# Wireless left-handed desktop keyboard with hotkeys

**Who and why**
- Left-handed office and home users who want a full-size keyboard without a cable, and want mail, web, editing and music controls without using the mouse.

**What it is**
- 104 keys at the standard 19.05 mm pitch, in the full-size layout mirrored left to right, so the number pad is at the typist's left.
- 18 hotkeys: eight for editing and windows, three for web and mail, seven for media. Gaps between neighbouring hotkeys are 0.5 mm at most, edge breaks aside.

**Feel**
- Keys: 3 to 4 mm stroke and 0.5 to 0.8 N peak force, wherever the top is pressed.
- Hotkeys: 0.8 to 1.5 mm stroke, wherever pressed.
- Typing slope under 5° flat, with a raised setting of 7 to 12°.

**Limits**
- 540 x 230 x 40 mm at most, in the flat setting.
- 1.1 kg at most, ready to use.

**Duty and environment**
- Dry indoor desk use; a spoonful of spilt coffee must not stop it.
- Survives a 10 N press anywhere on a key or hotkey, a 10 N pull on a key, and a hand leaning on the case with 40 N.

**Power and radio**
- Standard replaceable cells, changed without tools. They last 65 working days with two hours of sending a day.
- Pairs with our existing 27 MHz receiver, packed with it, and works at 2 m.

**Business**
- 200,000 a year. Middle-priced, so cost matters a good deal.
- We are an ordinary consumer-electronics maker. We and our suppliers cover machining, sheet metal, die casting, plastics and rubber moulding, extrusion, wire and spring work, printing, painting, plating, circuit assembly and standard hardware.

## Design

Heights are measured from the top of the steel plate under the keys. x runs along the keyboard and y toward the typist, from the home row.

## Design decisions

**1. Hotkeys at the ends and the rear.** The mirrored key field is about 436 mm wide, so the 540 mm limit leaves about 104 mm for both ends. Eight hotkeys go there in two oval pods, within reach of either hand. Straight field ends would push the pods outward. Hollowing the ends to x = ±212.5 mm saves about 11 mm of case width. The other ten form a lens behind the function row.

**2. Two AA cells behind the number pad.** The duty is 65 x 2 h = 130 h. At an estimated 9 mA that takes 1.2 Ah. An AAA cell holds about that much and leaves no margin; an AA cell holds about twice as much. Cells under the keys would stack 19.8 (caps) + 0.4 (plate) + 15 (cell channel) + 1.6 (door) + 3.4 (feet) = 40.2 mm, over the limit before any slope. Behind the pad there are no function keys, so the cell channels can rise 5.5 mm above the plate's level.

**3. Rubber domes over a printed membrane.** Separate switches would mean 122 bought parts soldered to a board over 460 mm long, too dear for a middle-priced product. Three 0.1 mm PET films do the same work. A key contacts after about 3 mm and stops at 3.5 mm. The silicone is 35 Shore A. At 40 Shore A the keys' domes would give way at an estimated 0.75 to 0.8 N, and a harder batch would pass the 0.8 N limit. The softer grade is about 0.83 times as stiff, which gives 0.62 to 0.66 N. The domes stand on six silicone sheets. If shrinkage varies by 0.2 %, one 464 mm sheet is out by 0.46 mm at each end, while each dome has only 0.3 mm of play in its seat. On a 200 mm sheet the error is 0.2 mm.

**4. Guides moulded into the upper case.** A separate key frame would add a large moulding. Instead, each key's H-shaped stem runs in a chimney, and two sprung barbs catch about 0.4 mm under ledges. The cap's roof lands on the chimney, so a hard press bypasses the contacts. The keys' chimneys stand 11.3 mm above the well floor, so a small spill runs round them, though it can still drain through the mould's windows under the long keys onto the dome sheets.

**5. Wires under eight long caps.** One short stem cannot keep a long cap level. A U-shaped 1.6 mm stainless wire carries the motion from one end to the other. Enter is a straight one-row cap on a single wire. An L-shaped one would take two wires at right angles, and its arm would still sink an estimated 4.4 mm, past the 4 mm limit. The backslash key fills the place above Enter, and Backspace is two pitches wide, at the cost of two more cap moulds. The space bar also has two blades, 72 mm apart, running in slots.

The deepest stroke is then at the far corner of Caps lock, which has no wire. That corner lies 9 mm beyond the chimney's edge along x and 4 mm along y. With 0.13 mm of play a side over a 7.1 mm guide, it sinks 0.26 / 7.1 x (9 + 4) = 0.48 mm more than the 3.5 mm over the stem, or 3.98 mm in all.

**6. Spring arms for the rear buttons.** A guided stem suits the compact pod buttons, though their sharp corners, 11 and 5 mm beyond the chimney, sink 1.2 + 0.26 / 5.9 x (11 + 5) = 1.9 mm. The Previous button is about 50 mm long. With 0.13 mm of play a side over a 5.9 mm guide, its end would drop 0.26 / 5.9 x 25 = 1.1 mm, more than its 1 mm stroke. The rear buttons therefore swing on 1 mm thick arms. Neighbours always belong to different mouldings, because a 0.4 mm gap within one moulding would need a blade of tool steel that thin. Hence three single dark buttons and two interleaved silver strips, of four and three.

**7. Stop posts beside the domes.** A 10 N press off centre would twist the arms. Posts land on the dome sheet and take that load, but the outer halves of Previous and Mute have none: there 5 N on one arm gives 5 x 17 / 0.333 = 255 MPa, and ABS yields at about 40. On the five middle silver buttons the posts land 1.2 mm later, because those buttons rock before they switch.

**8. A thin plate on ribs.** The 0.4 mm galvanised plate weighs about 57,000 mm² x 0.4 mm x 7.85 mg/mm³ = 180 g. At 0.8 mm the keyboard would reach 1.14 kg. Ribs in the lower case run under every key row and carry the load down.

**9. Slope and legs.** The lower case is a 3° wedge. Two legs swing to 102°, past upright, so typing pushes them against their stops. They raise the slope to about 9°.

**10. Circuit and radio.** A 10 x 16 matrix has 160 crossings for 122 contacts. Its 26 lines end on one tail, which two silicone strips press onto the board's fingers, so no connector is needed. The 27 MHz loop consists of an antenna wire clipped inside the case, the plate and a link wire. A button underneath starts pairing.

## Making 200,000 a year

- **Cases, trim, door, legs, connect button and clamp bar:** injection-moulded ABS, with draft, even walls, and windows at catches and hooks.
- **Caps and pod buttons:** moulded ABS. The barbs lie below the skirt, where slides reach them.
- **Rear buttons:** moulded ABS with a straight pull.
- **Paint:** the upper case and silver strips are sprayed; the guides are masked.
- **Dome sheets:** compression-moulded silicone of 35 Shore A, with no undercuts.
- **Films and pressure strips:** die-cut; the upper and lower films are printed with silver.
- **Plate and contacts:** stamped steel and nickel-plated phosphor bronze.
- **Wires and cell springs:** formed and coiled.
- **Board:** FR4, machine-assembled.
- **Bought:** cells, switch, feet, leads, twenty 2.5 x 8 mm and three 2.5 x 14 mm screws.

## Assembly, keys upward

1. Solder the springs to their contacts, press the contacts into the lower case, and snap in the legs.
2. Drop in the connect button. Solder the antenna and link wires to the undersides of the board and plate, lay both in, and solder the battery leads.
3. Lay on the welded films, clamp their tail, and add the dome sheets.
4. Fit the rear buttons to pegs in the upper case and drive four screws. Hook in the wires; snap in the caps and pod buttons.
5. Join the cases, add the trim, turn over and drive 16 screws.
6. Fit the feet, cells and door; pair, and test every key.

## Check against the brief

| Target | Verdict |
|---|---|
| 104 mirrored keys, 19.05 mm pitch | Met |
| 18 hotkeys, gaps up to 0.5 mm | Count met; gaps missed: 0.4 mm drawn, but play lets two pod buttons part to at least 0.4 + 2 x 0.13 = 0.66 mm. Gap and play must shrink |
| 540 x 230 x 40 mm | Met: 490 x 201 x 35 mm |
| 1.1 kg | Met: about 960 g, calculated |
| Slope under 5° flat, 7 to 12° raised | Met: 3° and about 9° |
| Key stroke 3 to 4 mm anywhere | To be tested: 3.5 mm over the stem and an estimated 3.98 mm at Caps lock's far corner, which leaves almost nothing in hand, so that key needs a longer guide |
| Peak force 0.5 to 0.8 N | To be tested: estimated at 0.62 to 0.66 N over the stem. At Caps lock's end, 14 mm off it, a guide friction above 0.04 would pass 0.8 N; the longer guide must be sized for this too. The domes push back with only about 0.25 N, so the return must be tested under the long caps |
| Hotkey stroke anywhere | Missed: 1.0 to 1.2 mm in the middle, but 1.9 mm at the pod buttons' corners, whose chimneys need wider tops, and the ends of the silver buttons rock an estimated 2.0 to 2.5 mm before switching. Each silver button, Previous and Mute included, needs two domes spread toward its ends on one crossing, and its stop posts moved to suit. Plate, ribs, films and dome sheet must reach out under Previous and Mute, and the controller board with its pairing switch must make room under Mute; the stroke at the tips must then be tested |
| 10 N press, 10 N pull, 40 N lean | Press missed at the outer ends of Previous and Mute until posts and plate reach under them; the rest to be tested |
| Spill | To be tested; nothing is sealed, and the gap round Mute opens above the bare controller board, which needs a roof or coating |
| Cell life | To be tested |
| Cell change without tools | Met: fingernail latch |
| Pairing and 2 m range | To be tested |
| Cost | Not costed |

Three weak spots remain:
- Pressed at a cap's edge, a key contacts only about 0.15 mm before its stop. The domes need longer nubs.
- The innermost points of Previous and Mute and the outer points of Search and Mail, beyond their stop posts, do not switch. Search and Mail need second domes too. A finger there also covers the next button.
- The domes may lift the middle of the rear trim by about 0.2 mm, which shows as a hairline; second domes under the silver buttons would lift it further, so it needs a catch there.

The model that follows still has single domes under the silver buttons. I am holding its release for them and the other changes above; other grades of rubber can be tried in the finished dome moulds.

design.py (build123d, millimetres) builds the pieces and their assembly, and ends with product, the parts list, where each made piece names the folder of its shop programs. Its other words: bodies: what moves as one, the first standing still; joins: how the copies of a body hold; joints: a tree, each at 0 in the pose drawn; after: joints that move first; holds_by: the pair that keeps a setting, or hand, or load; lifted: off the floor for this move; stops: copies that meet at the end of a range; loops: pins that close a linkage; followers: pushed along until they touch; cables: drawn only; order: each copy with the way it comes from, and how far; show: about six seconds of the product at work; comes_out: pulls right out; along: threaded on before the wire is fixed; bends: pressed aside as the other moves; limbs: a latch, tab or flap that bends as part of its piece; carries: the load of its use; yearly: how many are made in a year; spec: the ratings, loads, sizes and flows of such a product; turn: leaves its place by turning. Part 1 of 2:

FILE: design.py
"""Wireless multimedia keyboard: 104 keys and 18 hotkeys on rubber dome sheets over a three-film membrane."""
from collections import namedtuple
from functools import cache
from math import asin, atan2, cos, degrees, dist, hypot, radians, sin, tan

from build123d import *


# Sizes are in the frame of the key deck: z = 0 on the backing plate, y = 0 on the home row, the typist at +y.
U = 19.05
DRAFT, WELL_DRAFT = 0.6, 1.2
STANDING = (Align.CENTER, Align.CENTER, Align.MIN)
BOND = 0.4  # how far a rib, boss or stem reaches into the wall that carries it

# Case: (x, y) of the rim, then (x, y) where the rounded shoulder meets the flat top
REAR_AND_END = [(39, -114.1, 39, -109.6), (78, -111.5, 77.5, -107), (154, -101.5, 153, -96.5), (208, -88.5, 206, -82.5),
                (230, -78, 225, -72.5), (240, -62, 232.5, -58.5), (243.5, -41, 236, -40), (245, -15, 237.5, -15),
                (244, 10, 236.5, 9.5), (241, 33, 233.5, 31), (237, 50, 229.5, 44.5), (230, 60.5, 224, 50)]
PALM_REST = [(210, 66, 206, 52), (150, 68.5, 150, 52), (97, 71.5, 97, 52), (50, 76.5, 50, 54.5), (0, 81.5, 0, 59),
             (-75, 86, -75, 62), (-140, 83.5, -139, 60), (-182, 77.5, -180, 56), (-213, 69, -210, 52.5)]
OUTLINE = [(0, -115, 0, -110.5), *REAR_AND_END, *PALM_REST, *[(-x, y, -u, v) for x, y, u, v in REAR_AND_END[::-1]]]
WALL, INNER_WALL, RIB = 2, 1.6, 1
CASE_TOP = 13
CEILING = CASE_TOP - WALL
SLOPE, BASE_DEPTH, HEEL = 3, 8.5, 4.5  # wedge of the lower case and its rounded edge
UNDER = -2 * BASE_DEPTH  # a level below all of the case
LIP_OUT, LIP_IN, LIP_H, PLAY = 1.45, 2.45, 1, 0.2

# Layers on the plate
PLATE_T, FILM_T, SHEET_T, LAYER_PLAY = 0.4, 0.1, 0.7, 0.4
SHEET_Z = 3 * FILM_T
WELL_Z = SHEET_Z + SHEET_T
WELL_FLOOR = WELL_Z + WALL
LAYER = [(-232, -46), (-220, -68), (-74, -68), (-74, -106), (74, -106), (74, -68), (136, -68), (136, -48), (232, -48),
         (232, 32), (220, 49), (-220, 49), (-232, 32)]
CONTACT_HOLE, TAIL_HOLE, LAYER_CORNER = 5, 2.6, 0.9
# The domes stand on six sheets, each on its own two pins, since silicone shrinks too unevenly to keep the pitch over the whole length
SHEETS = [f"{name} dome sheet" for name in ("Left", "Middle", "Right", "Rear left", "Rear middle", "Rear right")]
SHEET_SEAMS, SHEET_GAP = [(-51, -22), (76, 0)], 1  # x on the home row, and the turn that follows the keys' stagger
SHEET_SEAM_Y = -1.5 * U

# Key field; the number pad lies at the typist's left
MAIN_X, NAV_X, PAD_X = -219, 75, 140.5
F_ROW_Y, F_ROW_D = -59.2, 16
BULGE_X, BULGE_Y, BULGE_R = MAIN_X + 7.5 * U, 58.8, 935  # front arc of the space row
HOLLOW_X, HOLLOW_R = 212.5, 190  # both ends curve round the pods
SIDE_BLOCKS = [(NAV_X, -2.5, 3, 2), (NAV_X, 1.5, 3, 1), (NAV_X + U, 0.5, 1, 2), (PAD_X, -2.5, 5, 5)]  # x, rear edge, columns, rows
WELL_CORNER = 1
GAP = 0.5  # from a cap, and from the well's wall, to the pitch line

# Caps
SKIRT_Z, ROOF_Z, CAP_TOP, STEP_Z, STEP_LEAN = 12, 17.8, 19.8, 16.8, 19  # heights
CAP_WALL, CAP_ROOF, CAP_LAND = 1.1, 1.5, 0.6
CAP_CORNER, CAP_EDGE = 1.5, 0.4
SIDE_LEAN, FRONT_LEAN, REAR_LEAN, F_LEAN = 2.4, 2.4, 1, 3.4
DISH, CROWN_Y, CROWN_R = 0.5, 39, 110
HOMING_BAR, HOMING_Y, HOMING_H = (5, 1), 4, 0.4  # felt on F, J and the pad's 5

# Stems, chimneys and domes; all guides are greased
TRAVEL, HOT_TRAVEL, OVERTRAVEL, PRELOAD = 3.5, 1.2, 0.6, 0.3
STEM_DOWN = 2.5  # the stem's foot with the key pressed home
STEM_W, STEM_D, STEM_FLANGE, STEM_WEB, ARM_T, ARM_W = 7.6, 6, 1.3, 1.5, 2, 1.4
NECK_X, NECK_PLAY, LEDGE_X, BARB_H, LEDGE_H, LEDGE_W = 3.1, 0.3, 3.25, 1.2, 1, 2.6
GUIDE, BELL_Z, BELL_LEAN, BELL_WALL = (7.7, 6.1), 2.3, 30, 1.2
CHIMNEY = {TRAVEL: (9.7, 8.1), HOT_TRAVEL: (10.5, 8.7)}
DOME_D = {TRAVEL: 9.2, HOT_TRAVEL: 7.6}
DOME_TOP_D, DOME_WALL, NUB_D, NUB_H, VENT_W, VENT_H, VENT_PITCH = 5.2, 0.8, 2.4, 0.7, 1.4, 0.2, 3
RING_H = {TRAVEL: 2, HOT_TRAVEL: SHEET_T}
RING_W, RING_PLAY, DOME_LEAN = 0.4, 0.3, 0.1
RUNNER_X, RUNNER, RUNNER_SLOT, RUNNER_FOOT = 36, (1.4, 4.2), (2.4, 4.4), 1.5  # two long blades keep the space bar from pitching and yawing

# Stabilisers
WIRE_D, WIRE_BEND, WIRE_TOE, WIRE_SLIDE = 1.6, 1.7, 4.8, 2.2
SPANS = {"Short stabiliser": 24, "Shift stabiliser": 40, "Space stabiliser": 96}
BAR_Y, BAR_Z, TOE_Y, TOE_Z = 5.2, 10, -1.6, WELL_FLOOR + (WIRE_D + PLAY) / 2
WIRE_ARM, WIRE_TILT = hypot(BAR_Y - TOE_Y, BAR_Z - TOE_Z), degrees(atan2(BAR_Z - TOE_Z, BAR_Y - TOE_Y))
LUG_INSET, LUG_T, LUG_W, LUG_MOUTH, LUG_SLIT, LUG_EYE = 3.2, 2, 4.4, 1, 5.5, (WIRE_D + PLAY, 1.5)
LUG_Z = BAR_Z - WIRE_D
HOOK_W, HOOK_T, HOOK_TIP, HOOK_BACK = 2.4, 1.6, -0.4, -5
HOOK_Z = WELL_FLOOR + WIRE_D + PLAY
CRADLE_INSET, CRADLE_T, CRADLE_Z = 5.4, 1.4, BAR_Z - TRAVEL - PLAY  # a loose wire lies at this height, where its cap's forks snap over it

# Hotkeys: two oval pods, and a lens between three arcs (y of the apex, radius)
POD_X, POD_Y, POD_TURN, POD_A, POD_B, POD_PITCH, POD_SLANT = 225, -7.5, 2, 10, 45.5, 22.2, 29
SEAM_ARC, DARK_ARC, MEDIA_ARC = (-79.5, -555), (-94.3, 168), (-105.5, 318)
TRIM_L = 303  # the trim's points end in a land at the rim
SHARED_L, SHARED_Y = 85, 1.5  # the wall beside a pod
DARK_CUTS = [[(14.5, -77), (16.4, -86), (22, -95)]]
MEDIA_CUTS = [[(9.8, -91), (11.5, -99.5), (16.5, -106.5)], [(29.5, -88.5), (33.8, -97), (41, -104.5)],
              [(47.5, -83.5), (55.3, -93), (65, -99.8)]]
HOT_GAP, HOT_CORNER, HOT_EDGE = 0.4, 0.4, 0.2
HOT_Z, HOT_T, POD_CROWN_R, POD_DROP = 12, 2.5, 90, 1.2  # a pod is domed across, and drops toward its ends
LENS_Z, LENS_T = 11.5, 1.8  # all but flush with the case

# Each button of the lens hangs on a rail by two spring arms. Neighbours belong to different mouldings, which leaves hairlines between them.
# The rails lie on pegs under the ceiling in three layers; the lowest is screwed on and clamps the others
RAIL_Y, RAIL_W, RAIL_T, PEG_D, PEG_HOLE = -71.4, 3.6, 2, 1.6, 1.7
RAIL_PEGS = [(side * x, RAIL_Y) for side in (-1, 1) for x in (8, 21, 39.5)]
RAIL_SCREW_X, RAIL_SCREW_Y, CUP_Z, CUP_T = (23, 68), -76.1, 3.3, 1.5
RAIL_SCREWS = [(side * x, RAIL_SCREW_Y) for side in (-1, 1) for x in RAIL_SCREW_X]
HINGE_W, HINGE_T, HANGER, HANGER_PROUD, TAB_L, LENS_TRAVEL = 2, 1, (3.6, 1.6), 0.1, 2, 1
HINGE_Y = RAIL_Y - RAIL_W / 2 - PLAY
STOP_POST = (1.3, 3)  # beside each short arm a post lands on the dome sheet at the end of the stroke
LENS_ROCK = 1.2  # a button on long arms rocks before it switches, so the posts under its ends land so much later

# Screws, ribs and pins
SCREW_D, SCREW_L, SCREW_HEAD, BOARD_SCREW_L, TIP_ROOM = 2.5, 8, (4.8, 2.1), 14, 0.5
PILOT_D, CLEAR_D, BOSS_D, POST_D, POST_BORE, SCREW_Z, LOW_BOSS_TOP = 2.1, 2.8, 5.2, 8.2, 5.4, -1.9, 7.8
FIELD_SCREWS = [(x, -U / 2) for x in (-150, -88, -4)]
RIM_SCREWS = [(-180, 59), (-75, 66), (71, 55), (184, 54), (84, U / 2), (229.5, -61), (-229.5, -61),
              (142, -93), (-142, -93), (59.5, -77), (-59.5, -77)]
TRIM_SCREWS = [(112, -99.5), (-112, -99.5)]
SCREWS = FIELD_SCREWS + RIM_SCREWS + TRIM_SCREWS
F_STEM_Y = F_ROW_Y - 1.3
LONG_RIBS = [*[(-226, 226, row * U) for row in range(-2, 3)], (-200, 134, F_STEM_Y), (-68, 68, -86), (-68, 68, -98)]
CROSS_RIBS = [(226, -44, 39), (172, -46, 46), (120, -67, 46), (68, -102, 46), (24, -102, 46)]
PIN_D = 3
PINS = [(-210, U), (-107, 2 * U), (-10, 2 * U), (57, U), (136, 2 * U), (136, -U),
        (-190, F_STEM_Y), (-100, F_STEM_Y), (-45, -79), (45, -79), (136, -2 * U), (197.5, -2 * U)]
LEAD_D, LEAD_X, ANTENNA_Z, PLATE_JOINTS = 1.4, 137.5, -9, [(-198, -65), (131, -65)]
CLIPS = [(68, -105.3), (-68, -105.3), (-125, -84), (-185, -78)]  # forks that pinch the antenna wire
CLIP_L, CLIP_GAP = 4, 1.1
FEET = [(side * x, y) for side in (-1, 1) for x, y in ((212, -74), (198, 56))]
FOOT_D, FOOT_TIP, FOOT_H, FOOT_SINK = 10, 8.4, 4, 0.6  # high enough to keep the palm rest off the desk with the legs out
LABEL_Y, LABEL, LABEL_SINK = -40, (80, 36), 0.3  # recess for the rating label

# Battery bay for two IEC LR6 (AA) cells, 14.5 x 50.5 at most
BAY_X, BAY_Y, CHANNEL, CELL_PITCH, CELL_Z = 169, -68.5, 15, 17.4, -2
CELL_D, CELL_L, CELL_NUB = 14.3, 50.3, (5.1, 1.2)
SPRING_D, SPRING_WIRE, SPRING_COILS, SPRING_FREE, SPRING_L = 5, 0.5, 4, 8, 5
STRIP_T, CONTACT_W, CONTACT_H, CONTACT_CORNER, BRIDGE_H, TAG_W, TAG_L, TAG_HOLE = 0.3, 7.6, 15, 0.15, 3, 4, 5, 1.5
GUARD, GUARD_GAP = 0.7, 6.4  # lips before each contact: a cell's nub (1 high, 5.5 across) gets between them, its flat end does not
TOOTH_H, TOOTH_L, TAG_HOLE_X = 0.4, 2, CONTACT_H / 2 + TAG_L - TAG_W / 2
BAY_L, BAY_W, BAY_ROOF = CELL_L + SPRING_L + 2 * STRIP_T, CELL_PITCH + CHANNEL, CELL_Z + CHANNEL / 2
DOOR_L, DOOR_T, TONGUE_X, TONGUE_W, TONGUE_L = BAY_L + 2.6, 1.6, 15, 6, 1.6
TONGUE_Z, DOOR_RIB_L, DOOR_PIVOT = WALL + PLAY, 40, 0.6
DOOR_OPEN, DOOR_DRAW = 30, 40  # the door swings out on its tongues, and is then drawn off
LATCH_W, LATCH_T, LATCH_SPAN, LATCH_H, LATCH_BEND, LATCH_LEAN, LATCH_FLEX = 14, 1.2, 6.6, 14, 1.9, 10.5, 7.5
LATCH_HOOK, LATCH_BACK, LATCH_LAND, LATCH_RAMP, LATCH_EAR, LATCH_WAY, NAIL_SLOT = 0.8, 1.3, 0.7, 4, 1.5, 2.5, (6, 4)
LATCH_Y = -BAY_W / 2 - LATCH_SPAN  # the latch lies against the edge over which it hooks

# Tilt legs
LEG_X, LEG_Y, LEG_Z, LEG_L, LEG_W, LEG_T, LEG_FORK, LEG_OPEN = 213, -60, -5.8, 23, 16.6, 6, 19.5, 102
LEGS = [(side * LEG_X, LEG_Y, LEG_Z) for side in (-1, 1)]
LEG_ARM, BLADE_T, BLADE_FLEX, POCKET_L, POCKET_W = 3, 2.6, 3.5, 34, LEG_W + 2 * PLAY
PIVOT_D, PIVOT_L, PIVOT_LEAD, RAMP_Z, RAMP_LEAN = 3, 1.8, 0.3, -2.2, 24
DETENT_R, DETENT_H, DETENT_LEAN, DETENT_Z = 1.4, 1.05, 42, 4.25  # at both ends of the swing the leg's blade lies against the pip's flank
FIN_X, DETENT_Y, POCKET_Y = BLADE_T / 2 + PLAY, DETENT_Z / tan(radians(LEG_OPEN / 2)), (POCKET_L - LEG_T) / 2 - PLAY

# Controller board and what lies on it
BOARD_X, BOARD_Y, BOARD_L, BOARD_W, BOARD_T = 106, -82, 60, 25, 1.6
BOARD_Z = -BOARD_T
CLAMP_Y, CLAMP_PITCH, CLAMP_W, CLAMP_T = -74, 26.2, 8.8, 4.2
RUBBER_X, RUBBER, RUBBER_POCKET = 12.75, (19.5, 5, 3), (20.6, 6.3, 2.3)  # squeezed by a fifth once the bar is down
# A notch cuts spacer and lower film back under the rubber. This presses the front of the upper film's 26 pads
# onto the lower film, whose rows end there, and their rear onto the board's fingers.
NOTCH_L, SPACER_END, LOWER_END = 48, -70, -72.6
BOARD_SCREWS = [(BOARD_X + k * CLAMP_PITCH, CLAMP_Y) for k in (-1, 0, 1)]
CONNECT, BUTTON_D, PLUNGER_D, FLANGE_D, FLANGE_T, COLLAR_D, COLLAR_Z = (80, -87), 4, 3, 6.5, 1.2, 7, -7
BUTTON_PLAY, BUTTON_PROUD, BUTTON_GAP = 0.3, 1, 0.5
SWITCH_SIZE, SWITCH_KNOB, SWITCH_TRAVEL = (5.2, 5.2, 0.9), (2, 0.6), 0.25
SUPPLY_PADS, ANTENNA_PADS = [(133, -83.1), (133, -79.5)], [(133, -91.1), (133, -87.5)]
FINGER_PITCH, FINGER_SIZE = 1.5, (1, 6)
FINGERS = [(BOARD_X + (k + 0.5) * FINGER_PITCH, CLAMP_Y) for k in (*range(-15, -2), *range(2, 15))]

# A cap: its pitch lines, its stem (x, y, turn) and its stabilisers (piece, x, y, turn)
Cap = namedtuple("Cap", "x0 x1 y0 y1 stem wires form")
# A strip: the top of its rail, and its buttons, each with its dome (x, y), its arms' x, its ends' x, its stop posts (x, y) and their extra gap
Strip = namedtuple("Strip", "top buttons")
Button = namedtuple("Button", "x y arms ends stops rock", defaults=[(), 0])


def arc_y(apex, radius, x):
    return apex + radius * (1 - cos(asin(x / radius)))


def cap(x, left, right, row, rows=1, stem=None, turn=0, wire=None, form="dished"):
    """A cap of the block that starts at x; left, right, row and stem are in pitches."""
    middle, y, rear = x + U * (stem or (left + right) / 2), row * U, (row - rows / 2) * U
    if form == "crowned":  # the deep caps of the space row have their stems under the middle of their tops
        y = (rear + REAR_LEAN + arc_y(BULGE_Y, -BULGE_R, middle - BULGE_X) - FRONT_LEAN) / 2
    front = rear + (rows + (form == "crowned")) * U
    return Cap(x + left * U, x + right * U, rear, front, (middle, y, turn), [(wire, middle, y, turn)] if wire else [], form)


def pair(left, right, x, y, arms, ends, stops=(), rock=0):
    return {left: Button(-x, y, [-v for v in arms], [-v for v in ends[::-1]], [(-u, v) for u, v in stops], rock),
            right: Button(x, y, arms, ends, stops, rock)}


CAPS_STEP = MAIN_X + 1.5 * U
CAPS = {
    "Plain key": cap(0, -0.5, 0.5, 0),
    "Homing key": cap(0, -0.5, 0.5, 0),
    "Function key": Cap(-U / 2, U / 2, F_ROW_Y - F_ROW_D / 2, F_ROW_Y + F_ROW_D / 2, (0, F_STEM_Y, 0), [], "short"),
    "Tilde key": cap(MAIN_X, -1, 1, -2, stem=0.58, turn=90),
    "Backspace key": cap(MAIN_X, 13, 15, -2, wire="Short stabiliser"),
    "Tab key": cap(MAIN_X, -1, 1.5, -1, stem=0.9),
    "Backslash key": cap(MAIN_X, 13.5, 15, -1),
    "Caps lock key": cap(MAIN_X, -1, 1.75, 0, stem=0.9, form="stepped"),
    "Left shift key": cap(MAIN_X, -1, 2.25, 1, stem=1.27, wire="Short stabiliser"),
    "Right shift key": cap(MAIN_X, 12.25, 15, 1, wire="Shift stabiliser"),
    "Enter key": cap(MAIN_X, 12.75, 15, 0, wire="Short stabiliser"),
    "Left control key": cap(MAIN_X, -1, 1.5, 2, stem=0.85, form="crowned"),
    "Left system key": cap(MAIN_X, 1.5, 2.75, 2, form="crowned"),
    "Left alt key": cap(MAIN_X, 2.75, 4, 2, form="crowned"),
    "Space bar": cap(MAIN_X, 4, 9.75, 2, turn=90, form="crowned"),
    "Right alt key": cap(MAIN_X, 9.75, 11, 2, form="crowned"),
    "Right system key": cap(MAIN_X, 11, 12.25, 2, form="crowned"),
    "Menu key": cap(MAIN_X, 12.25, 13.5, 2, form="crowned"),
    "Right control key": cap(MAIN_X, 13.5, 15, 2, form="crowned"),
    "Pad zero key": cap(PAD_X, 0, 2, 2, wire="Short stabiliser"),
    "Pad enter key": cap(PAD_X, 3, 5, 1.5, 2, stem=3.45, turn=90, wire="Short stabiliser"),
    "Pad plus key": cap(PAD_X, 3, 5, -0.5, 2, stem=3.42, turn=90, wire="Short stabiliser"),
    "Pad minus key": cap(PAD_X, 3, 5, -2, stem=3.5, turn=90),
}
SPACE_X, SPACE_Y = CAPS["Space bar"].stem[:2]
CAPS["Space bar"].wires.append(("Space stabiliser", SPACE_X, SPACE_Y + 1, 0))
RUNNERS = [(SPACE_X + side * RUNNER_X, SPACE_Y) for side in (-1, 1)]
POD_STEMS = [(POD_X - along * sin(radians(POD_TURN)), POD_Y + along, 90 + POD_TURN) for along in (31.5, 11, -11, -31.5)]
HOTKEYS = {f"{name} button": (side * x, y, side * turn)
           for side, names in ((-1, ("Select", "Paste", "Copy", "Cut")), (1, ("Task", "Back", "Forward", "Close")))
           for name, (x, y, turn) in zip(names, POD_STEMS)}
WEB_BUTTONS = {"Home": Button(0, -87, (-10, 10), (-22, 22), [(side * 16.2, -89.5) for side in (-1, 1)]),
               **pair("Search", "Mail", 31.2, -86, (18.5, 50), (12, 62), [(20, -86), (50, -84.4)])}
MEDIA = Strip(CEILING - RAIL_T, {**pair("Stop", "Quieter", 22.5, -98.8, (13.5, 28), (8, 44), [(13, -98.5), (31, -96.5)], LENS_ROCK),
                                 **pair("Previous", "Mute", 68, -91, (54, 88), (46, 102), [(57.5, -90)])})
PLAYER = Strip(CEILING - 2 * RAIL_T, {"Play": Button(0, -99.8, (-6.5, 6.5), (-17, 17), [(side * 9.5, -99) for side in (-1, 1)], LENS_ROCK),
                                      **pair("Next", "Louder", 44.5, -95.5, (34.5, 46.5), (28, 63.5), [(35.3, -95.2), (54.5, -95.5)], LENS_ROCK)})
DARK_STRIPS = {f"{name} button": Strip(CEILING, {name: button}) for name, button in WEB_BUTTONS.items()}
SILVER_STRIPS = {"Media strip": MEDIA, "Play strip": PLAYER}
STRIPS = DARK_STRIPS | SILVER_STRIPS

# Runs of plain keys: (block, left edge in pitches, row, count); runs of function keys likewise, without the row
PLAIN_RUNS = [(MAIN_X, 1, -2, 12), (MAIN_X, 1.5, -1, 12), (MAIN_X, 1.75, 0, 11), (MAIN_X, 2.25, 1, 10),
              (NAV_X, 0, -2, 3), (NAV_X, 0, -1, 3), (NAV_X, 1, 1, 1), (NAV_X, 0, 2, 3),
              *[(PAD_X, 0, row, 3) for row in (-2, -1, 0, 1)], (PAD_X, 2, 2, 1)]
F_RUNS = [(MAIN_X, 0, 1), (MAIN_X, 2, 4), (MAIN_X, 6.5, 4), (MAIN_X, 11, 4), (NAV_X, 0, 3)]
STEMS = {name: [key.stem] for name, key in CAPS.items()} | {name: [at] for name, at in HOTKEYS.items()}
STEMS["Homing key"] = [(x + (left + 0.5) * U, 0, 0) for x, left in ((MAIN_X, 4.75), (MAIN_X, 7.75), (PAD_X, 1))]
STEMS["Plain key"] = [at for x, left, row, count in PLAIN_RUNS for k in range(count)
                      if (at := (x + (left + k + 0.5) * U, row * U, 0)) not in STEMS["Homing key"]]
STEMS["Function key"] = [(x + (left + k + 0.5) * U, F_STEM_Y, 0) for x, left, count in F_RUNS for k in range(count)]
Key = namedtuple("Key", "copy stem travel")
KEYS = [Key(f"{name}-{n}", at, TRAVEL if name in CAPS else HOT_TRAVEL) for name, stems in STEMS.items() for n, at in enumerate(stems, 1)]
DOMES = {key.stem[:2]: key.travel for key in KEYS} | {button[:2]: HOT_TRAVEL for strip in STRIPS.values() for button in strip.buttons.values()}
WIRES = {piece: [(f"{name}-1", wire[1:]) for name, key in CAPS.items() for wire in key.wires if wire[0] == piece] for piece in SPANS}


# Places and plain features

def level(z):
    return Plane.XY.offset(z)


def place(x, y, turn):
    return Pos(x, y) * Rot(Z=turn)


def seat(name):
    return place(*STEMS[name][0])


def depth(y):
    """How far the underside lies below the plate."""
    return BASE_DEPTH - y * tan(radians(SLOPE))

def underside(x=0, y=0):
    return Pos(x, y, -depth(y)) * Rot(X=SLOPE)


def block(w, d, z0, z1, draft=DRAFT):
    """A block that is w x d at z0 and narrows toward z1."""
    less = 2 * abs(z1 - z0) * tan(radians(draft))
    (w0, d0), (w1, d1) = [(w, d), (w - less, d - less)][::1 if z1 > z0 else -1]
    base = Plane((-w0 / 2, d0 / 2, min(z0, z1)), (1, 0, 0), (0, -1, 0))
    return Solid.make_wedge(w0, abs(z1 - z0), d0, (w0 - w1) / 2, (d0 - d1) / 2, (w0 + w1) / 2, (d0 + d1) / 2, base)


def peg(d, z0, z1, draft=DRAFT):
    """A peg that is d across at z0 and narrows toward z1."""
    radii = [d / 2, d / 2 - abs(z1 - z0) * tan(radians(draft))][::1 if z1 > z0 else -1]
    return Solid.make_cone(*radii, abs(z1 - z0), level(min(z0, z1)))

def disc(apex, radius, grow=0, x=0):
    """The circle of an arc that has its apex at (x, apex)."""
    return Face(Wire.make_circle(abs(radius) + grow, Plane((x, apex + radius))))


def on_arc(apex, radius, x):
    """A place on such an arc, turned with it."""
    return place(x, arc_y(apex, radius, x), degrees(asin(x / radius)))


def contour(inset, share=0, height=lambda y: 0):
    """The case's outline, drawn in by inset and then moved that share of the way to the flat top."""
    rim = Edge.make_spline([row[:2] for row in OUTLINE], periodic=True)
    points, knots = [], [0]
    for row, following in zip(OUTLINE, OUTLINE[1:] + OUTLINE[:1]):
        start = Vector(row[:2]) + rim.tangent_at(Vector(row[:2])).rotate(Axis.Z, 90) * inset
        point = start + (Vector(row[2:]) - start) * share
        points.append(Vector(point.X, point.Y, height(point.Y)))
        knots.append(knots[-1] + dist(row[:2], following[:2]))
    curve = Edge.make_spline(points, periodic=True, parameters=knots)
    stops = [0, *[curve.param_at_point(point) for point in points[4::4]], 1]
    return Face(Wire([curve.trim(a, b) for a, b in zip(stops, stops[1:])]))


def shoulder(start=3, end=84, steps=4):
    """Shares of width and height along the elliptical edge of a case half."""
    turns = [radians(start + (end - start) * k / steps) for k in range(steps + 1)]
    return [[(f(t) - f(turns[0])) / (f(turns[-1]) - f(turns[0])) for f in (cos, sin)] for t in turns]


@cache
def upper_body(wall):
    return Solid.make_loft([contour(wall, w, lambda y: h * (CASE_TOP - wall)).wire() for w, h in shoulder()])


@cache
def lower_body(side, floor):
    return Solid.make_loft([contour(side + w * (HEEL - side), 0, lambda y: h * (floor - depth(y))).wire() for w, h in shoulder(10)])


# Keys

def cap_plan(key, side, front, rear, corner):
    """A cap's outline, so far inside its pitch lines."""
    with BuildSketch() as plan:
        with Locations((key.x0 + side, key.y0 + rear)):
            Rectangle(key.x1 - key.x0 - 2 * side, key.y1 - key.y0 - front - rear, align=Align.MIN)
        if key.form == "crowned":
            add(disc(BULGE_Y, -BULGE_R, -front, BULGE_X), mode=Mode.INTERSECT)
        with PolarLocations(HOLLOW_X + HOLLOW_R, 2):
            Circle(HOLLOW_R + rear, mode=Mode.SUBTRACT)
        fillet(plan.vertices(), corner)
    return plan.face()


def cap_body(key, wall):
    """A cap's outside, or with a wall the room in it."""
    edge, roof = GAP + wall, CAP_ROOF if wall else 0
    front = F_LEAN if key.form == "short" else FRONT_LEAN
    base = cap_plan(key, edge, edge, edge, CAP_CORNER - wall)
    top = cap_plan(key, edge + SIDE_LEAN, edge + front, edge + REAR_LEAN, CAP_CORNER - wall)
    with BuildPart() as body:
        loft([level(SKIRT_Z) * base, level(SKIRT_Z + CAP_LAND) * base, level(CAP_TOP) * top], ruled=True)
        if key.form == "crowned":
            with Locations((0, CROWN_Y, CAP_TOP - DISH / 5 - roof - CROWN_R)):
                Cylinder(CROWN_R, 4 * HOLLOW_X, rotation=(0, 90, 0), mode=Mode.INTERSECT)
        elif not wall:
            box = top.bounding_box()
            radius = (box.size.X + 1) ** 2 / (8 * DISH)
            with Locations((box.center().X, box.center().Y, CAP_TOP - DISH + radius)):
                Cylinder(radius, 3 * U, rotation=(90, 0, 0), mode=Mode.SUBTRACT)
        if key.form == "stepped":
            with Locations((CAPS_STEP - edge - SIDE_LEAN + U, 0)):
                add(block(2 * U, 2 * U, CAP_TOP, STEP_Z - roof, STEP_LEAN), mode=Mode.SUBTRACT)
        if wall:
            split(bisect_by=level(ROOF_Z), keep=Keep.BOTTOM)
        else:
            chamfer(body.faces().sort_by(Axis.Z)[-1].edges(), CAP_EDGE)
    return body.part


def ledge_z(travel):
    return STEM_DOWN + travel + BARB_H


def neck(travel, reach):
    """The relief above one barb, in which the chimney's ledge runs."""
    return Pos(NECK_X + reach / 2, 0, ledge_z(travel)) * block(reach, LEDGE_W, 0, LEDGE_H + travel + NECK_PLAY, 0)


@cache
def stem(travel, roof):
    """An H-section that guides the key, and two spring arms with barbs that keep it in."""
    foot = STEM_DOWN + travel
    with BuildPart() as part:
        with PolarLocations((STEM_W - ARM_T) / 2, 2):
            add(block(ARM_T, ARM_W, roof + BOND, foot))
        with BuildSketch(Plane.XZ):
            Polygon((NECK_X, foot), (NECK_X + 1, foot), (NECK_X + 1, foot + 1.5), align=None)
            mirror(about=Plane.YZ)
        extrude(amount=ARM_W, both=True, mode=Mode.SUBTRACT)
        with PolarLocations(0, 2):
            add(neck(travel, 1), mode=Mode.SUBTRACT)
        with GridLocations(0, STEM_D - STEM_FLANGE, 1, 2):
            add(block(STEM_W, STEM_FLANGE, roof + BOND, foot))
        add(block(STEM_WEB, STEM_D - STEM_FLANGE, roof + BOND, foot))
    return part.part


@cache
def lug():
    """A fork under a long cap; the stabiliser snaps through its mouth into a square eye."""
    with BuildPart() as part:
        add(block(LUG_T, LUG_W, LUG_Z, ROOF_Z + BOND, -DRAFT))
        with BuildSketch(Plane.YZ):
            with Locations((0, BAR_Z)):
                Rectangle(*LUG_EYE)
                SlotOverall(2 * LUG_SLIT, LUG_MOUTH, rotation=90)
            with Locations((0, LUG_Z)):
                Rectangle(WIRE_D, WIRE_D, rotation=45)
        extrude(amount=LUG_T, both=True, mode=Mode.SUBTRACT)
    return part.part


def wire_ends(wires, y, inset=LUG_INSET):
    return [place(*at) * Pos(side * (SPANS[piece] / 2 - inset), y) for piece, *at in wires for side in (-1, 1)]


def keycap(key):
    own = place(*key.stem).inverse()
    with BuildPart() as part:
        outside = add(own * cap_body(key, 0))
        add(own * cap_body(key, CAP_WALL), mode=Mode.SUBTRACT)
        add(stem(TRAVEL, ROOF_Z))
        for at in wire_ends(key.wires, BAR_Y):
            add(own * at * lug() & (outside + own * at * block(U, U, 0, SKIRT_Z)))
    return part.part


def pod_place(side):
    return place(side * POD_X, POD_Y, side * POD_TURN)


def pod_crown():
    """A barrel along y, whose top is a pod's domed face."""
    with BuildPart() as part:
        with BuildSketch():
            with BuildLine():
                arc = ThreePointArc((POD_CROWN_R - POD_DROP, -POD_B), (POD_CROWN_R, 0), (POD_CROWN_R - POD_DROP, POD_B))
                Polyline(arc @ 1, (0, POD_B), (0, -POD_B), arc @ 0)
            make_face()
        revolve(axis=Axis.Y)
    return part.part


def hotkey(name):
    """A button's share of its pod, on a stem."""
    x, y, _ = HOTKEYS[name]
    side = 1 if x > 0 else -1
    with BuildSketch() as pod, Locations(pod_place(side)):
        Ellipse(POD_B - HOT_GAP, POD_A - HOT_GAP, rotation=90)
        with GridLocations(0, POD_PITCH, 1, 3):
            Rectangle(4 * POD_A, HOT_GAP, rotation=-side * POD_SLANT, mode=Mode.SUBTRACT)
    plan = pod.faces().sort_by_distance((x, y))[0]
    plan = plan.fillet_2d(HOT_CORNER, [v for v in plan.vertices() if abs(v.Y - POD_Y) < POD_B - POD_A])
    own = seat(name).inverse()
    with BuildPart() as part:
        extrude(Pos(Z=HOT_Z) * own * plan, 2 * HOT_T, (0, 0, 1))
        add(own * pod_place(side) * Pos(Z=HOT_Z + HOT_T - POD_CROWN_R) * pod_crown(), mode=Mode.INTERSECT)
        chamfer(part.faces().sort_by(Axis.Z)[-1].edges(), HOT_EDGE)
        add(stem(HOT_TRAVEL, HOT_Z))
    return part.part


def make_homing_key():
    with BuildPart() as part:
        add(make_plain_key())
        with BuildSketch(level(CAP_TOP - DISH - BOND)), Locations((0, HOMING_Y)):
            SlotOverall(*HOMING_BAR)
        extrude(amount=BOND + HOMING_H, taper=10)
    return part.part


def make_space_bar():
    with BuildPart() as part:
        add(keycap(CAPS["Space bar"]))
        add([seat("Space bar").inverse() * Pos(at) * block(*RUNNER, ROOF_Z + BOND, RUNNER_FOOT) for at in RUNNERS])
    return part.part


def make_plain_key(): return keycap(CAPS["Plain key"])
def make_function_key(): return keycap(CAPS["Function key"])
def make_tilde_key(): return keycap(CAPS["Tilde key"])
def make_backspace_key(): return keycap(CAPS["Backspace key"])
def make_tab_key(): return keycap(CAPS["Tab key"])
def make_backslash_key(): return keycap(CAPS["Backslash key"])
def make_caps_lock_key(): return keycap(CAPS["Caps lock key"])
def make_left_shift_key(): return keycap(CAPS["Left shift key"])
def make_right_shift_key(): return keycap(CAPS["Right shift key"])
def make_enter_key(): return keycap(CAPS["Enter key"])
def make_left_control_key(): return keycap(CAPS["Left control key"])
def make_left_system_key(): return keycap(CAPS["Left system key"])
def make_left_alt_key(): return keycap(CAPS["Left alt key"])
def make_right_alt_key(): return keycap(CAPS["Right alt key"])
def make_right_system_key(): return keycap(CAPS["Right system key"])
def make_menu_key(): return keycap(CAPS["Menu key"])
def make_right_control_key(): return keycap(CAPS["Right control key"])
def make_pad_zero_key(): return keycap(CAPS["Pad zero key"])
def make_pad_enter_key(): return keycap(CAPS["Pad enter key"])
def make_pad_plus_key(): return keycap(CAPS["Pad plus key"])
def make_pad_minus_key(): return keycap(CAPS["Pad minus key"])
def make_select_button(): return hotkey("Select button")
def make_paste_button(): return hotkey("Paste button")
def make_copy_button(): return hotkey("Copy button")
def make_cut_button(): return hotkey("Cut button")
def make_task_button(): return hotkey("Task button")
def make_back_button(): return hotkey("Back button")
def make_forward_button(): return hotkey("Forward button")
def make_close_button(): return hotkey("Close button")


def lens_band(strip):
    """The outline of the row, dark or silver, in which a strip's buttons lie."""
    with BuildSketch() as band:
        add(disc(*SEAM_ARC, -HOT_GAP))
        if strip in DARK_STRIPS.values():
            add(disc(*DARK_ARC, -HOT_GAP / 2), mode=Mode.INTERSECT)
        else:
            add(disc(*MEDIA_ARC, -HOT_GAP - PLAY), mode=Mode.INTERSECT)
            add(disc(*DARK_ARC, HOT_GAP / 2), mode=Mode.SUBTRACT)
    return band.face()


def front_edge(strip, x):
    """A place on the front edge of a strip's buttons."""
    if strip in SILVER_STRIPS.values() and arc_y(*DARK_ARC, x) < arc_y(*SEAM_ARC, x):
        return on_arc(*DARK_ARC, x) * Pos(Y=-HOT_GAP / 2)
    return on_arc(*SEAM_ARC, x) * Pos(Y=-HOT_GAP)


def tabs(strip):
    """Places on the silver buttons' rear edge, where tabs stop them against the trim; the dark buttons' arms stop against the ceiling."""
    return [on_arc(*MEDIA_ARC, button.x) * Pos(Y=HOT_GAP + PLAY) * Rot(Z=180) for button in strip.buttons.values() if strip in SILVER_STRIPS.values()]


def button_plans(strip):
    with BuildSketch() as plan:
        add(lens_band(strip))
        for points in DARK_CUTS if strip in DARK_STRIPS.values() else MEDIA_CUTS:
            for hand in (-1, 1):
                SlotArc(Edge.make_three_point_arc(*[(hand * x, y) for x, y in points]), HOT_GAP, mode=Mode.SUBTRACT)
        fillet(plan.vertices(), HOT_CORNER)
    return [level(LENS_Z) * plan.faces().sort_by_distance(button[:2])[0] for button in strip.buttons.values()]


def cup_bores():
    """The sockets in which the lowest rail takes its screw bosses."""
    return [Pos(at) * peg(POST_BORE, CUP_Z + CUP_T, PLAYER.top, -DRAFT) for at in RAIL_SCREWS]


def button_strip(strip):
    """Buttons that swing on spring arms, with no guide to cock in; a post under each presses its dome."""
    arms = [x for button in strip.buttons.values() for x in button.arms]
    fronts, bottom = [front_edge(strip, x) for x in arms], strip.top - HINGE_T
    ends = [x for x, _ in RAIL_SCREWS] if strip is PLAYER else arms
    with BuildPart() as part:
        extrude(button_plans(strip), LENS_T, (0, 0, 1))
        chamfer(part.edges().group_by(Axis.Z)[-1], HOT_EDGE)
        # hangers reach down from the buttons' edges to the arms and tabs
        with Locations([at * Pos(0, HANGER_PROUD - HANGER[1] / 2, LENS_Z) * Rot(X=2 * DRAFT) for at in fronts + tabs(strip)]):
            add(block(*HANGER, BOND, -LENS_Z))
        split(bisect_by=level(bottom))
        with BuildSketch(level(bottom)):
            for x, y, _ in [(at * Pos(Y=-HANGER[1] / 2)).position for at in fronts]:
                with Locations((x, y)):
                    Rectangle(HINGE_W, RAIL_Y - y, align=(Align.CENTER, Align.MIN))
            for at in tabs(strip):
                with Locations(at * Pos(Y=TAB_L)):
                    Rectangle(HINGE_W, TAB_L + HANGER[1] / 2, align=(Align.CENTER, Align.MAX))
        extrude(amount=HINGE_T)
        with Locations(((min(ends) + max(ends)) / 2, RAIL_Y, strip.top - RAIL_T)):
            Box(max(ends) - min(ends) + HANGER[0], RAIL_W, RAIL_T, align=STANDING)
        if strip is PLAYER:
            with Locations(RAIL_SCREWS):
                add(peg(POST_D, strip.top, CUP_Z))
                Hole(CLEAR_D / 2, CASE_TOP)
            add(cup_bores(), mode=Mode.SUBTRACT)
        with Locations(RAIL_PEGS):
            Hole(PEG_HOLE / 2, CASE_TOP)
        with Locations([button[:2] for button in strip.buttons.values()]):
            add(block(STEM_FLANGE, DOME_TOP_D, LENS_Z + BOND, STEM_DOWN + HOT_TRAVEL))
        for button in strip.buttons.values():
            for x, y in button.stops:
                drop = LENS_TRAVEL * (HINGE_Y - y + STOP_POST[1] / 2) / (HINGE_Y - button.y) + button.rock
                add(Pos(x, y) * block(*STOP_POST, LENS_Z + BOND, WELL_Z + drop))
    return part.part


def make_search_button(): return button_strip(STRIPS["Search button"])
def make_home_button(): return button_strip(STRIPS["Home button"])
def make_mail_button(): return button_strip(STRIPS["Mail button"])
def make_media_strip(): return button_strip(MEDIA)
def make_play_strip(): return button_strip(PLAYER)


def stabiliser(span):
    with BuildPart() as part:
        with BuildLine() as path:
            half = [(span / 2, 0), (span / 2, -WIRE_ARM), (span / 2 - WIRE_TOE, -WIRE_ARM)]
            FilletPolyline(*[(-x, y) for x, y in half[::-1]], *half, radius=WIRE_BEND)
        with BuildSketch(Plane((WIRE_TOE - span / 2, -WIRE_ARM), z_dir=(1, 0, 0))):
            Circle(WIRE_D / 2)
        sweep(path=path.wire())
    return part.part


def make_short_stabiliser(): return stabiliser(SPANS["Short stabiliser"])
def make_shift_stabiliser(): return stabiliser(SPANS["Shift stabiliser"])
def make_space_stabiliser(): return stabiliser(SPANS["Space stabiliser"])


# Upper case and rear trim

def chimney_top(travel):
    return (ROOF_Z if travel == TRAVEL else HOT_Z) - travel


def dome_seat(travel):
    return DOME_D[travel] + 2 * (RING_W + RING_PLAY)


@cache
def chimney(travel):
    """A bell over the dome, and the guide on whose top the cap lands."""
    bell, root = dome_seat(travel) + 2 * (BELL_WALL + BOND * tan(radians(BELL_LEAN))), BELL_Z - BOND
    with BuildPart() as part:
        add(block(*CHIMNEY[travel], chimney_top(travel), root, -DRAFT))
        add(block(bell, bell, root, ledge_z(travel), BELL_LEAN))
    return part.part


@cache
def chimney_bore(travel):
    """A dome's seat and the room above it, less the two ramped ledges that the barbs catch under."""
    bell, ledge = dome_seat(travel), ledge_z(travel)
    with BuildPart() as part:
        for end in (chimney_top(travel), WELL_Z + BOND):
            add(block(*GUIDE, ledge, end, -DRAFT))
        add(block(bell, bell, BELL_Z, ledge, BELL_LEAN))
        add(block(bell, bell, BELL_Z, 0, -DRAFT))
        with BuildSketch(Plane.XZ):
            Polygon((LEDGE_X, ledge), (LEDGE_X + 0.7, ledge), (LEDGE_X + 0.7, ledge + LEDGE_H), (LEDGE_X, ledge + LEDGE_H / 2), align=None)
            mirror(about=Plane.YZ)
        extrude(amount=LEDGE_W / 2, both=True, mode=Mode.SUBTRACT)
    return part.part


def well_plans(grow):
    """The outlines of the key blocks, so far outside their pitch lines, and of the pods."""
    with BuildSketch() as plan:
        with Locations((MAIN_X - U, -2.5 * U - grow)):
            Rectangle(16 * U + grow, 6 * U, align=Align.MIN)
        add(disc(BULGE_Y, -BULGE_R, grow, BULGE_X), mode=Mode.INTERSECT)
        for x, row, columns, rows in SIDE_BLOCKS:
            with Locations((x - grow, row * U - grow)):
                Rectangle(columns * U + 2 * grow, rows * U + 2 * grow, align=Align.MIN)
        with PolarLocations(HOLLOW_X + HOLLOW_R, 2):
            Circle(HOLLOW_R - grow, mode=Mode.SUBTRACT)
        for x, left, count in F_RUNS:
            with Locations((x + (left + count / 2) * U, F_ROW_Y)):
                Rectangle(count * U + 2 * grow, F_ROW_D + 2 * grow)
        if grow <= GAP:
            fillet(plan.vertices(), WELL_CORNER)
    pods = [pod_place(side) * Rot(Z=90) * Face(Wire.make_ellipse(POD_B + grow - GAP, POD_A + grow - GAP)) for side in (-1, 1)]
    return [*plan.faces().sort_by(lambda face: face.center().X + face.center().Y), *pods]


def wells(wall, bottom, top):
    """The drafted wells in which keys and hotkeys stand, grown by a wall."""
    lean = (top - bottom) * tan(radians(WELL_DRAFT))
    with BuildPart() as part:
        for low, high in zip(well_plans(GAP + wall - lean), well_plans(GAP + wall)):
            loft([level(bottom) * low, level(top) * high], ruled=True)
        if wall:  # one wall serves both where a pod comes close to the keys
            with Locations([pod_place(side) * Pos(-side * POD_A / 2, SHARED_Y) for side in (-1, 1)]):
                add(block(POD_A, SHARED_L, top, bottom))
    return part.part


def under_wires(y, inset=LUG_INSET):
    return [at for key in CAPS.values() for at in wire_ends(key.wires, y, inset)]


def hook_windows():
    """The openings under the stabiliser hooks, through which the mould forms them."""
    window = block(HOOK_W + 2 * PLAY, HOOK_TIP + PLAY - HOOK_BACK, 0, HOOK_Z, 0)
    return [at * window for at in under_wires((HOOK_BACK + HOOK_TIP + PLAY) / 2)]


def cradle():
    """A vee that holds a stabiliser's bar in line with the forks until its cap is pressed on."""
    with BuildPart() as part:
        add(block(CRADLE_T, LUG_W, CRADLE_Z + PLAY, WELL_FLOOR - BOND, -DRAFT))
        with Locations(Pos(Z=CRADLE_Z) * Rot(X=45) * Pos(0, WIRE_D / 2, WIRE_D / 2)):
            Box(2 * CRADLE_T, 2 * WIRE_D, 2 * WIRE_D, mode=Mode.SUBTRACT)
    return part.part


def runner_slots():
    return [Pos(at) * block(*RUNNER_SLOT, chimney_top(TRAVEL), 0) for at in RUNNERS]


def at_keys(feature):
    return [place(*key.stem) * feature(key.travel) for key in KEYS]

@cache
def top_shell():
    with BuildPart() as part:
        add(upper_body(0))
        add(upper_body(WALL), mode=Mode.SUBTRACT)
        extrude(contour(LIP_OUT - PLAY), LIP_H + PLAY, mode=Mode.SUBTRACT)
        with Locations(RIM_SCREWS + TRIM_SCREWS):
            add(peg(BOSS_D, -PLATE_T, CEILING + BOND, -DRAFT))
            add(peg(PILOT_D, -PLATE_T, CEILING - BOND), mode=Mode.SUBTRACT)
    return part.part

def seam_cut(grow=0):
    """All that lies behind the seam between upper case and trim."""
    behind = Pos(0, sum(SEAM_ARC)) * peg(2 * (grow - SEAM_ARC[1]), CASE_TOP + 1, -1, WELL_DRAFT)
    return behind & block(TRIM_L + 2 * grow, TRIM_L, CASE_TOP + 1, -1, WELL_DRAFT)


def make_upper_case():
    with BuildPart() as part:
        add(top_shell())
        add(seam_cut(), mode=Mode.SUBTRACT)
        add(wells(INNER_WALL, WELL_Z, CEILING + BOND))
        add(wells(0, WELL_FLOOR, CASE_TOP + 1), mode=Mode.SUBTRACT)
        with Locations(RAIL_PEGS):
            add(peg(PEG_D, CEILING + BOND, PLAYER.top - RAIL_T))
        with Locations((0, RAIL_Y)), GridLocations(2 * RAIL_SCREW_X[1], 0, 2, 1):  # beyond the top layer, ribs back the second rail
            add(block(RIB, RAIL_W + 2 * RIB, MEDIA.top, CEILING + BOND, -DRAFT))
        with Locations(RAIL_SCREWS):
            add(peg(BOSS_D, CUP_Z + CUP_T, CEILING + BOND, -DRAFT))
            add(peg(PILOT_D, CUP_Z + CUP_T, CUP_Z + SCREW_L + TIP_ROOM), mode=Mode.SUBTRACT)
        with Locations(FIELD_SCREWS):
            add(peg(BOSS_D, -PLATE_T, WELL_Z + BOND, -DRAFT))
            add(peg(BOSS_D, WELL_FLOOR - BOND, LOW_BOSS_TOP))
            add(peg(PILOT_D, -PLATE_T, LOW_BOSS_TOP - RIB), mode=Mode.SUBTRACT)
        with Locations(under_wires((HOOK_BACK - HOOK_T + HOOK_TIP) / 2)):
            add(block(HOOK_W, HOOK_TIP - HOOK_BACK + HOOK_T, WELL_FLOOR - BOND, HOOK_Z + HOOK_T))
        add(hook_windows(), mode=Mode.SUBTRACT)
        with Locations(under_wires(BAR_Y)):  # the lugs land here under a hard press
            add(block(LUG_T, LUG_W, WELL_FLOOR - BOND, LUG_Z - TRAVEL - PLAY))
        with Locations(under_wires(BAR_Y, CRADLE_INSET)):
            add(cradle())
        with Locations(RUNNERS):
            add(block(*[size + 2 * BELL_WALL for size in RUNNER_SLOT], chimney_top(TRAVEL), WELL_FLOOR - BOND, -DRAFT))
        add(at_keys(chimney))
        add(at_keys(chimney_bore) + runner_slots(), mode=Mode.SUBTRACT)
    return part.part


def lens_well(wall, bottom, top):
    """All that lies in front of the media buttons' rear edge."""
    return Pos(0, sum(MEDIA_ARC)) * peg(2 * (MEDIA_ARC[1] + wall), top, bottom, WELL_DRAFT)


def make_rear_trim():
    with BuildPart() as part:
        add(top_shell())
        add(lens_well(INNER_WALL, WELL_Z, CEILING + BOND) & seam_cut(WALL))
        add(seam_cut(-PLAY), mode=Mode.INTERSECT)
        add(lens_well(0, 0, CASE_TOP + 1), mode=Mode.SUBTRACT)
        for strip in SILVER_STRIPS.values():
            with Locations(tabs(strip)):
                add(block(HANGER[0] + 2 * BOND, 3 * TAB_L, strip.top, 0, -DRAFT), mode=Mode.SUBTRACT)
    return part.part


# Domes, films and plate

def layer(tail=False, notch_to=None, pin_play=LAYER_PLAY):
    """The outline that all layers share, with holes for the bosses, the space bar's runners and the locating pins."""
    with BuildSketch() as plan:
        Polygon(*LAYER, align=None)
        if tail:
            with Locations((BOARD_X, CLAMP_Y - CLAMP_W / 2)):
                Rectangle(BOARD_L, 2 * CLAMP_W, align=(Align.CENTER, Align.MIN))
        if notch_to:
            with Locations((BOARD_X, notch_to)):
                Rectangle(NOTCH_L, 2 * CLAMP_W, align=(Align.CENTER, Align.MAX), mode=Mode.SUBTRACT)
        fillet(plan.vertices(), LAYER_CORNER)
        with Locations(SCREWS + RUNNERS):
            Circle(BOSS_D / 2 + LAYER_PLAY, mode=Mode.SUBTRACT)
        with Locations(PINS):
            Circle(PIN_D / 2 + pin_play, mode=Mode.SUBTRACT)
        with Locations(BOARD_SCREWS):
            Circle(TAIL_HOLE / 2, mode=Mode.SUBTRACT)
    return plan.sketch


@cache
def dome(travel):
    """A buckling cone of 35 Shore A on a ring; the nub under its roof closes the films.
    A key's dome gives way at about 0.65 N and pushes back with 0.25 N."""
    foot, roof, nub, ring = DOME_D[travel] / 2, DOME_TOP_D / 2, NUB_D / 2, SHEET_Z + RING_H[travel]
    tip, top = SHEET_Z + travel - OVERTRAVEL + PRELOAD, STEM_DOWN + travel + PRELOAD
    with BuildPart() as part:
        with BuildSketch(Plane.XZ):
            Polygon((0, tip), (nub, tip), (roof - DOME_WALL, tip + NUB_H), (foot - DOME_WALL, ring), (foot - DOME_WALL + DOME_LEAN, SHEET_Z),
                    (foot + RING_W, SHEET_Z), (foot, ring), (roof, tip + NUB_H), (roof - DOME_LEAN, top), (0, top), align=None)
        revolve()
    return part.part


def sheet_under(x, y):
    return SHEETS[sum(x > seam_x - y * tan(radians(turn)) for seam_x, turn in SHEET_SEAMS) + 3 * (y < SHEET_SEAM_Y)]


def dome_sheet(name):
    domes = {at: travel for at, travel in DOMES.items() if sheet_under(*at) == name}
    with BuildSketch() as plan:
        add(layer(pin_play=PLAY / 4))
        with Locations([place(0, SHEET_SEAM_Y, 90), *[place(x, 0, turn) for x, turn in SHEET_SEAMS]]):
            Rectangle(SHEET_GAP, 3 * POD_X, mode=Mode.SUBTRACT)
    with BuildPart() as part:
        extrude(level(SHEET_Z) * plan.faces().sort_by_distance(min(domes))[0], SHEET_T, (0, 0, 1))
        add([Pos(at) * peg(DOME_D[travel], 0, WELL_FLOOR) for at, travel in domes.items()], mode=Mode.SUBTRACT)
        add([Pos(at) * dome(travel) for at, travel in domes.items()])
        with Locations([(0, line * VENT_PITCH, SHEET_Z) for line in {round(y / VENT_PITCH) for _, y in domes}]):
            Box(3 * POD_X, VENT_W, 2 * VENT_H, mode=Mode.SUBTRACT)  # grooves from edge to edge let the air out of the domes
    return part.part


def make_left_dome_sheet(): return dome_sheet("Left dome sheet")
def make_middle_dome_sheet(): return dome_sheet("Middle dome sheet")
def make_right_dome_sheet(): return dome_sheet("Right dome sheet")
def make_rear_left_dome_sheet(): return dome_sheet("Rear left dome sheet")
def make_rear_middle_dome_sheet(): return dome_sheet("Rear middle dome sheet")
def make_rear_right_dome_sheet(): return dome_sheet("Rear right dome sheet")


def make_upper_film():
    with BuildPart() as part:
        extrude(layer(tail=True), FILM_T)
    return part.part


def make_spacer_film():
    with BuildPart() as part:
        with BuildSketch():
            add(layer(tail=True, notch_to=SPACER_END))
            with Locations(*DOMES):
                Circle(CONTACT_HOLE / 2, mode=Mode.SUBTRACT)
        extrude(amount=FILM_T)
    return part.part


def make_lower_film():
    with BuildPart() as part:  # its silver traces are printed
        extrude(layer(tail=True, notch_to=LOWER_END), FILM_T)
    return part.part


def make_backing_plate():
    with BuildPart() as part:
        extrude(layer(), PLATE_T)
    return part.part


# Lower case and what it carries

def detent():
    """A fin between a leg's arms, with a pip that holds the leg's blade at both ends of its swing."""
    with BuildPart() as part:
        with Locations((FIN_X + WALL / 2, DETENT_Y)):
            Box(WALL, 4 * DETENT_R, 2 * LEG_T)
        with Locations(Plane((FIN_X, DETENT_Y, -DETENT_Z), z_dir=(-1, 0, 0))):
            add(peg(2 * DETENT_R, 0, DETENT_H, DETENT_LEAN))
    return part.part


def leg_windows():
    """The seats of a leg's pins and the opening over its detent, all open from above."""
    with BuildPart() as part:
        with BuildSketch(Plane.YZ.offset(POCKET_W / 2 - PLAY)):
            SlotCenterPoint((0, LEG_T / 2), (0, 0), PIVOT_D + PLAY)
        extrude(amount=WALL + 2 * PLAY)
        mirror(about=Plane.YZ)
        with Locations((FIN_X - (DETENT_H + BOND) / 2, DETENT_Y)):
            add(block(DETENT_H + BOND, 3 * DETENT_R, -DETENT_Z, LEG_T, 0))
        add(detent(), mode=Mode.SUBTRACT)
    return part.part


@cache
def leg_pocket():
    """The hollow for a leg; the open leg lies against its slanted rear wall and bears on its roof."""
    with BuildPart() as part:
        with Locations((0, POCKET_Y)):
            add(block(POCKET_W, POCKET_L, (LEG_T + PLAY) / 2, UNDER - LEG_Z, -DRAFT))
        with Locations(Rot(X=-LEG_OPEN)):
            Box(POCKET_W, 1.5 * LEG_T, LEG_T, align=(Align.CENTER, Align.MIN, Align.CENTER))
        add(block(POCKET_W, PIVOT_D + PLAY, RAMP_Z, -LEG_T - BOND, -RAMP_LEAN))  # ramps that lead the pins in
        add(detent(), mode=Mode.SUBTRACT)
    return part.part


def bay_room():
    """Two cell channels, the contacts' slots, the door's rebate and the opening for its latch."""
    with BuildPart() as part:
        add(block(BAY_L - 2 * (STRIP_T + GUARD), BAY_W, BAY_ROOF, UNDER, -DRAFT))
        with Locations((-CHANNEL, 0)):
            add(block(BAY_L - CHANNEL, CELL_PITCH - CHANNEL, BAY_ROOF, BAY_ROOF - CONTACT_H), mode=Mode.SUBTRACT)
        with GridLocations(0, CELL_PITCH, 1, 2):
            add(block(BAY_L - STRIP_T, GUARD_GAP, BAY_ROOF, UNDER, -DRAFT))
            with GridLocations(BAY_L - STRIP_T, 0, 2, 1):
                add(block(STRIP_T, CONTACT_W, BAY_ROOF, UNDER, -DRAFT))
            with Locations(((RIB - BAY_L) / 2, 0)):
                add(block(RIB, TAG_W + 1, BAY_ROOF, BAY_ROOF + INNER_WALL, 0))
        with Locations((BAY_L / 2 - WALL / 2, 0)):
            add(block(WALL, CELL_PITCH, BAY_ROOF - CONTACT_H + BRIDGE_H + PLAY, UNDER, -DRAFT))
        with Locations(Pos(Z=-depth(BAY_Y)) * Rot(X=SLOPE)):
            add(block(DOOR_L + 2 * PLAY, BAY_W + 2 * PLAY, DOOR_T, -1, -2 * SLOPE))
        for wide, long in ((LATCH_W, LATCH_SPAN + 2 * PLAY), (LATCH_W + 2 * LATCH_EAR, LATCH_WAY)):  # right through the bay's wall
            with Locations((0, LATCH_Y + long / 2)):
                add(block(wide + 2 * PLAY, long - 2 * PLAY, BAY_ROOF + INNER_WALL, UNDER, -DRAFT))
        with Locations((0, LATCH_Y)):
            add(block(*NAIL_SLOT, 0, UNDER, -DRAFT))
    return Pos(BAY_X, BAY_Y) * part.part


@cache
def underside_openings():
    """Counterbores, the connect button's guide, the legs' pockets and the battery bay."""
    counterbore = peg(POST_BORE, SCREW_Z, UNDER, -DRAFT) + peg(CLEAR_D, -PLATE_T, SCREW_Z, -DRAFT)
    return [*[Pos(at) * counterbore for at in SCREWS], Pos(CONNECT) * peg(BUTTON_D + BUTTON_PLAY, COLLAR_Z, UNDER, -DRAFT),
            *[Pos(at) * leg_pocket() for at in LEGS], bay_room()]
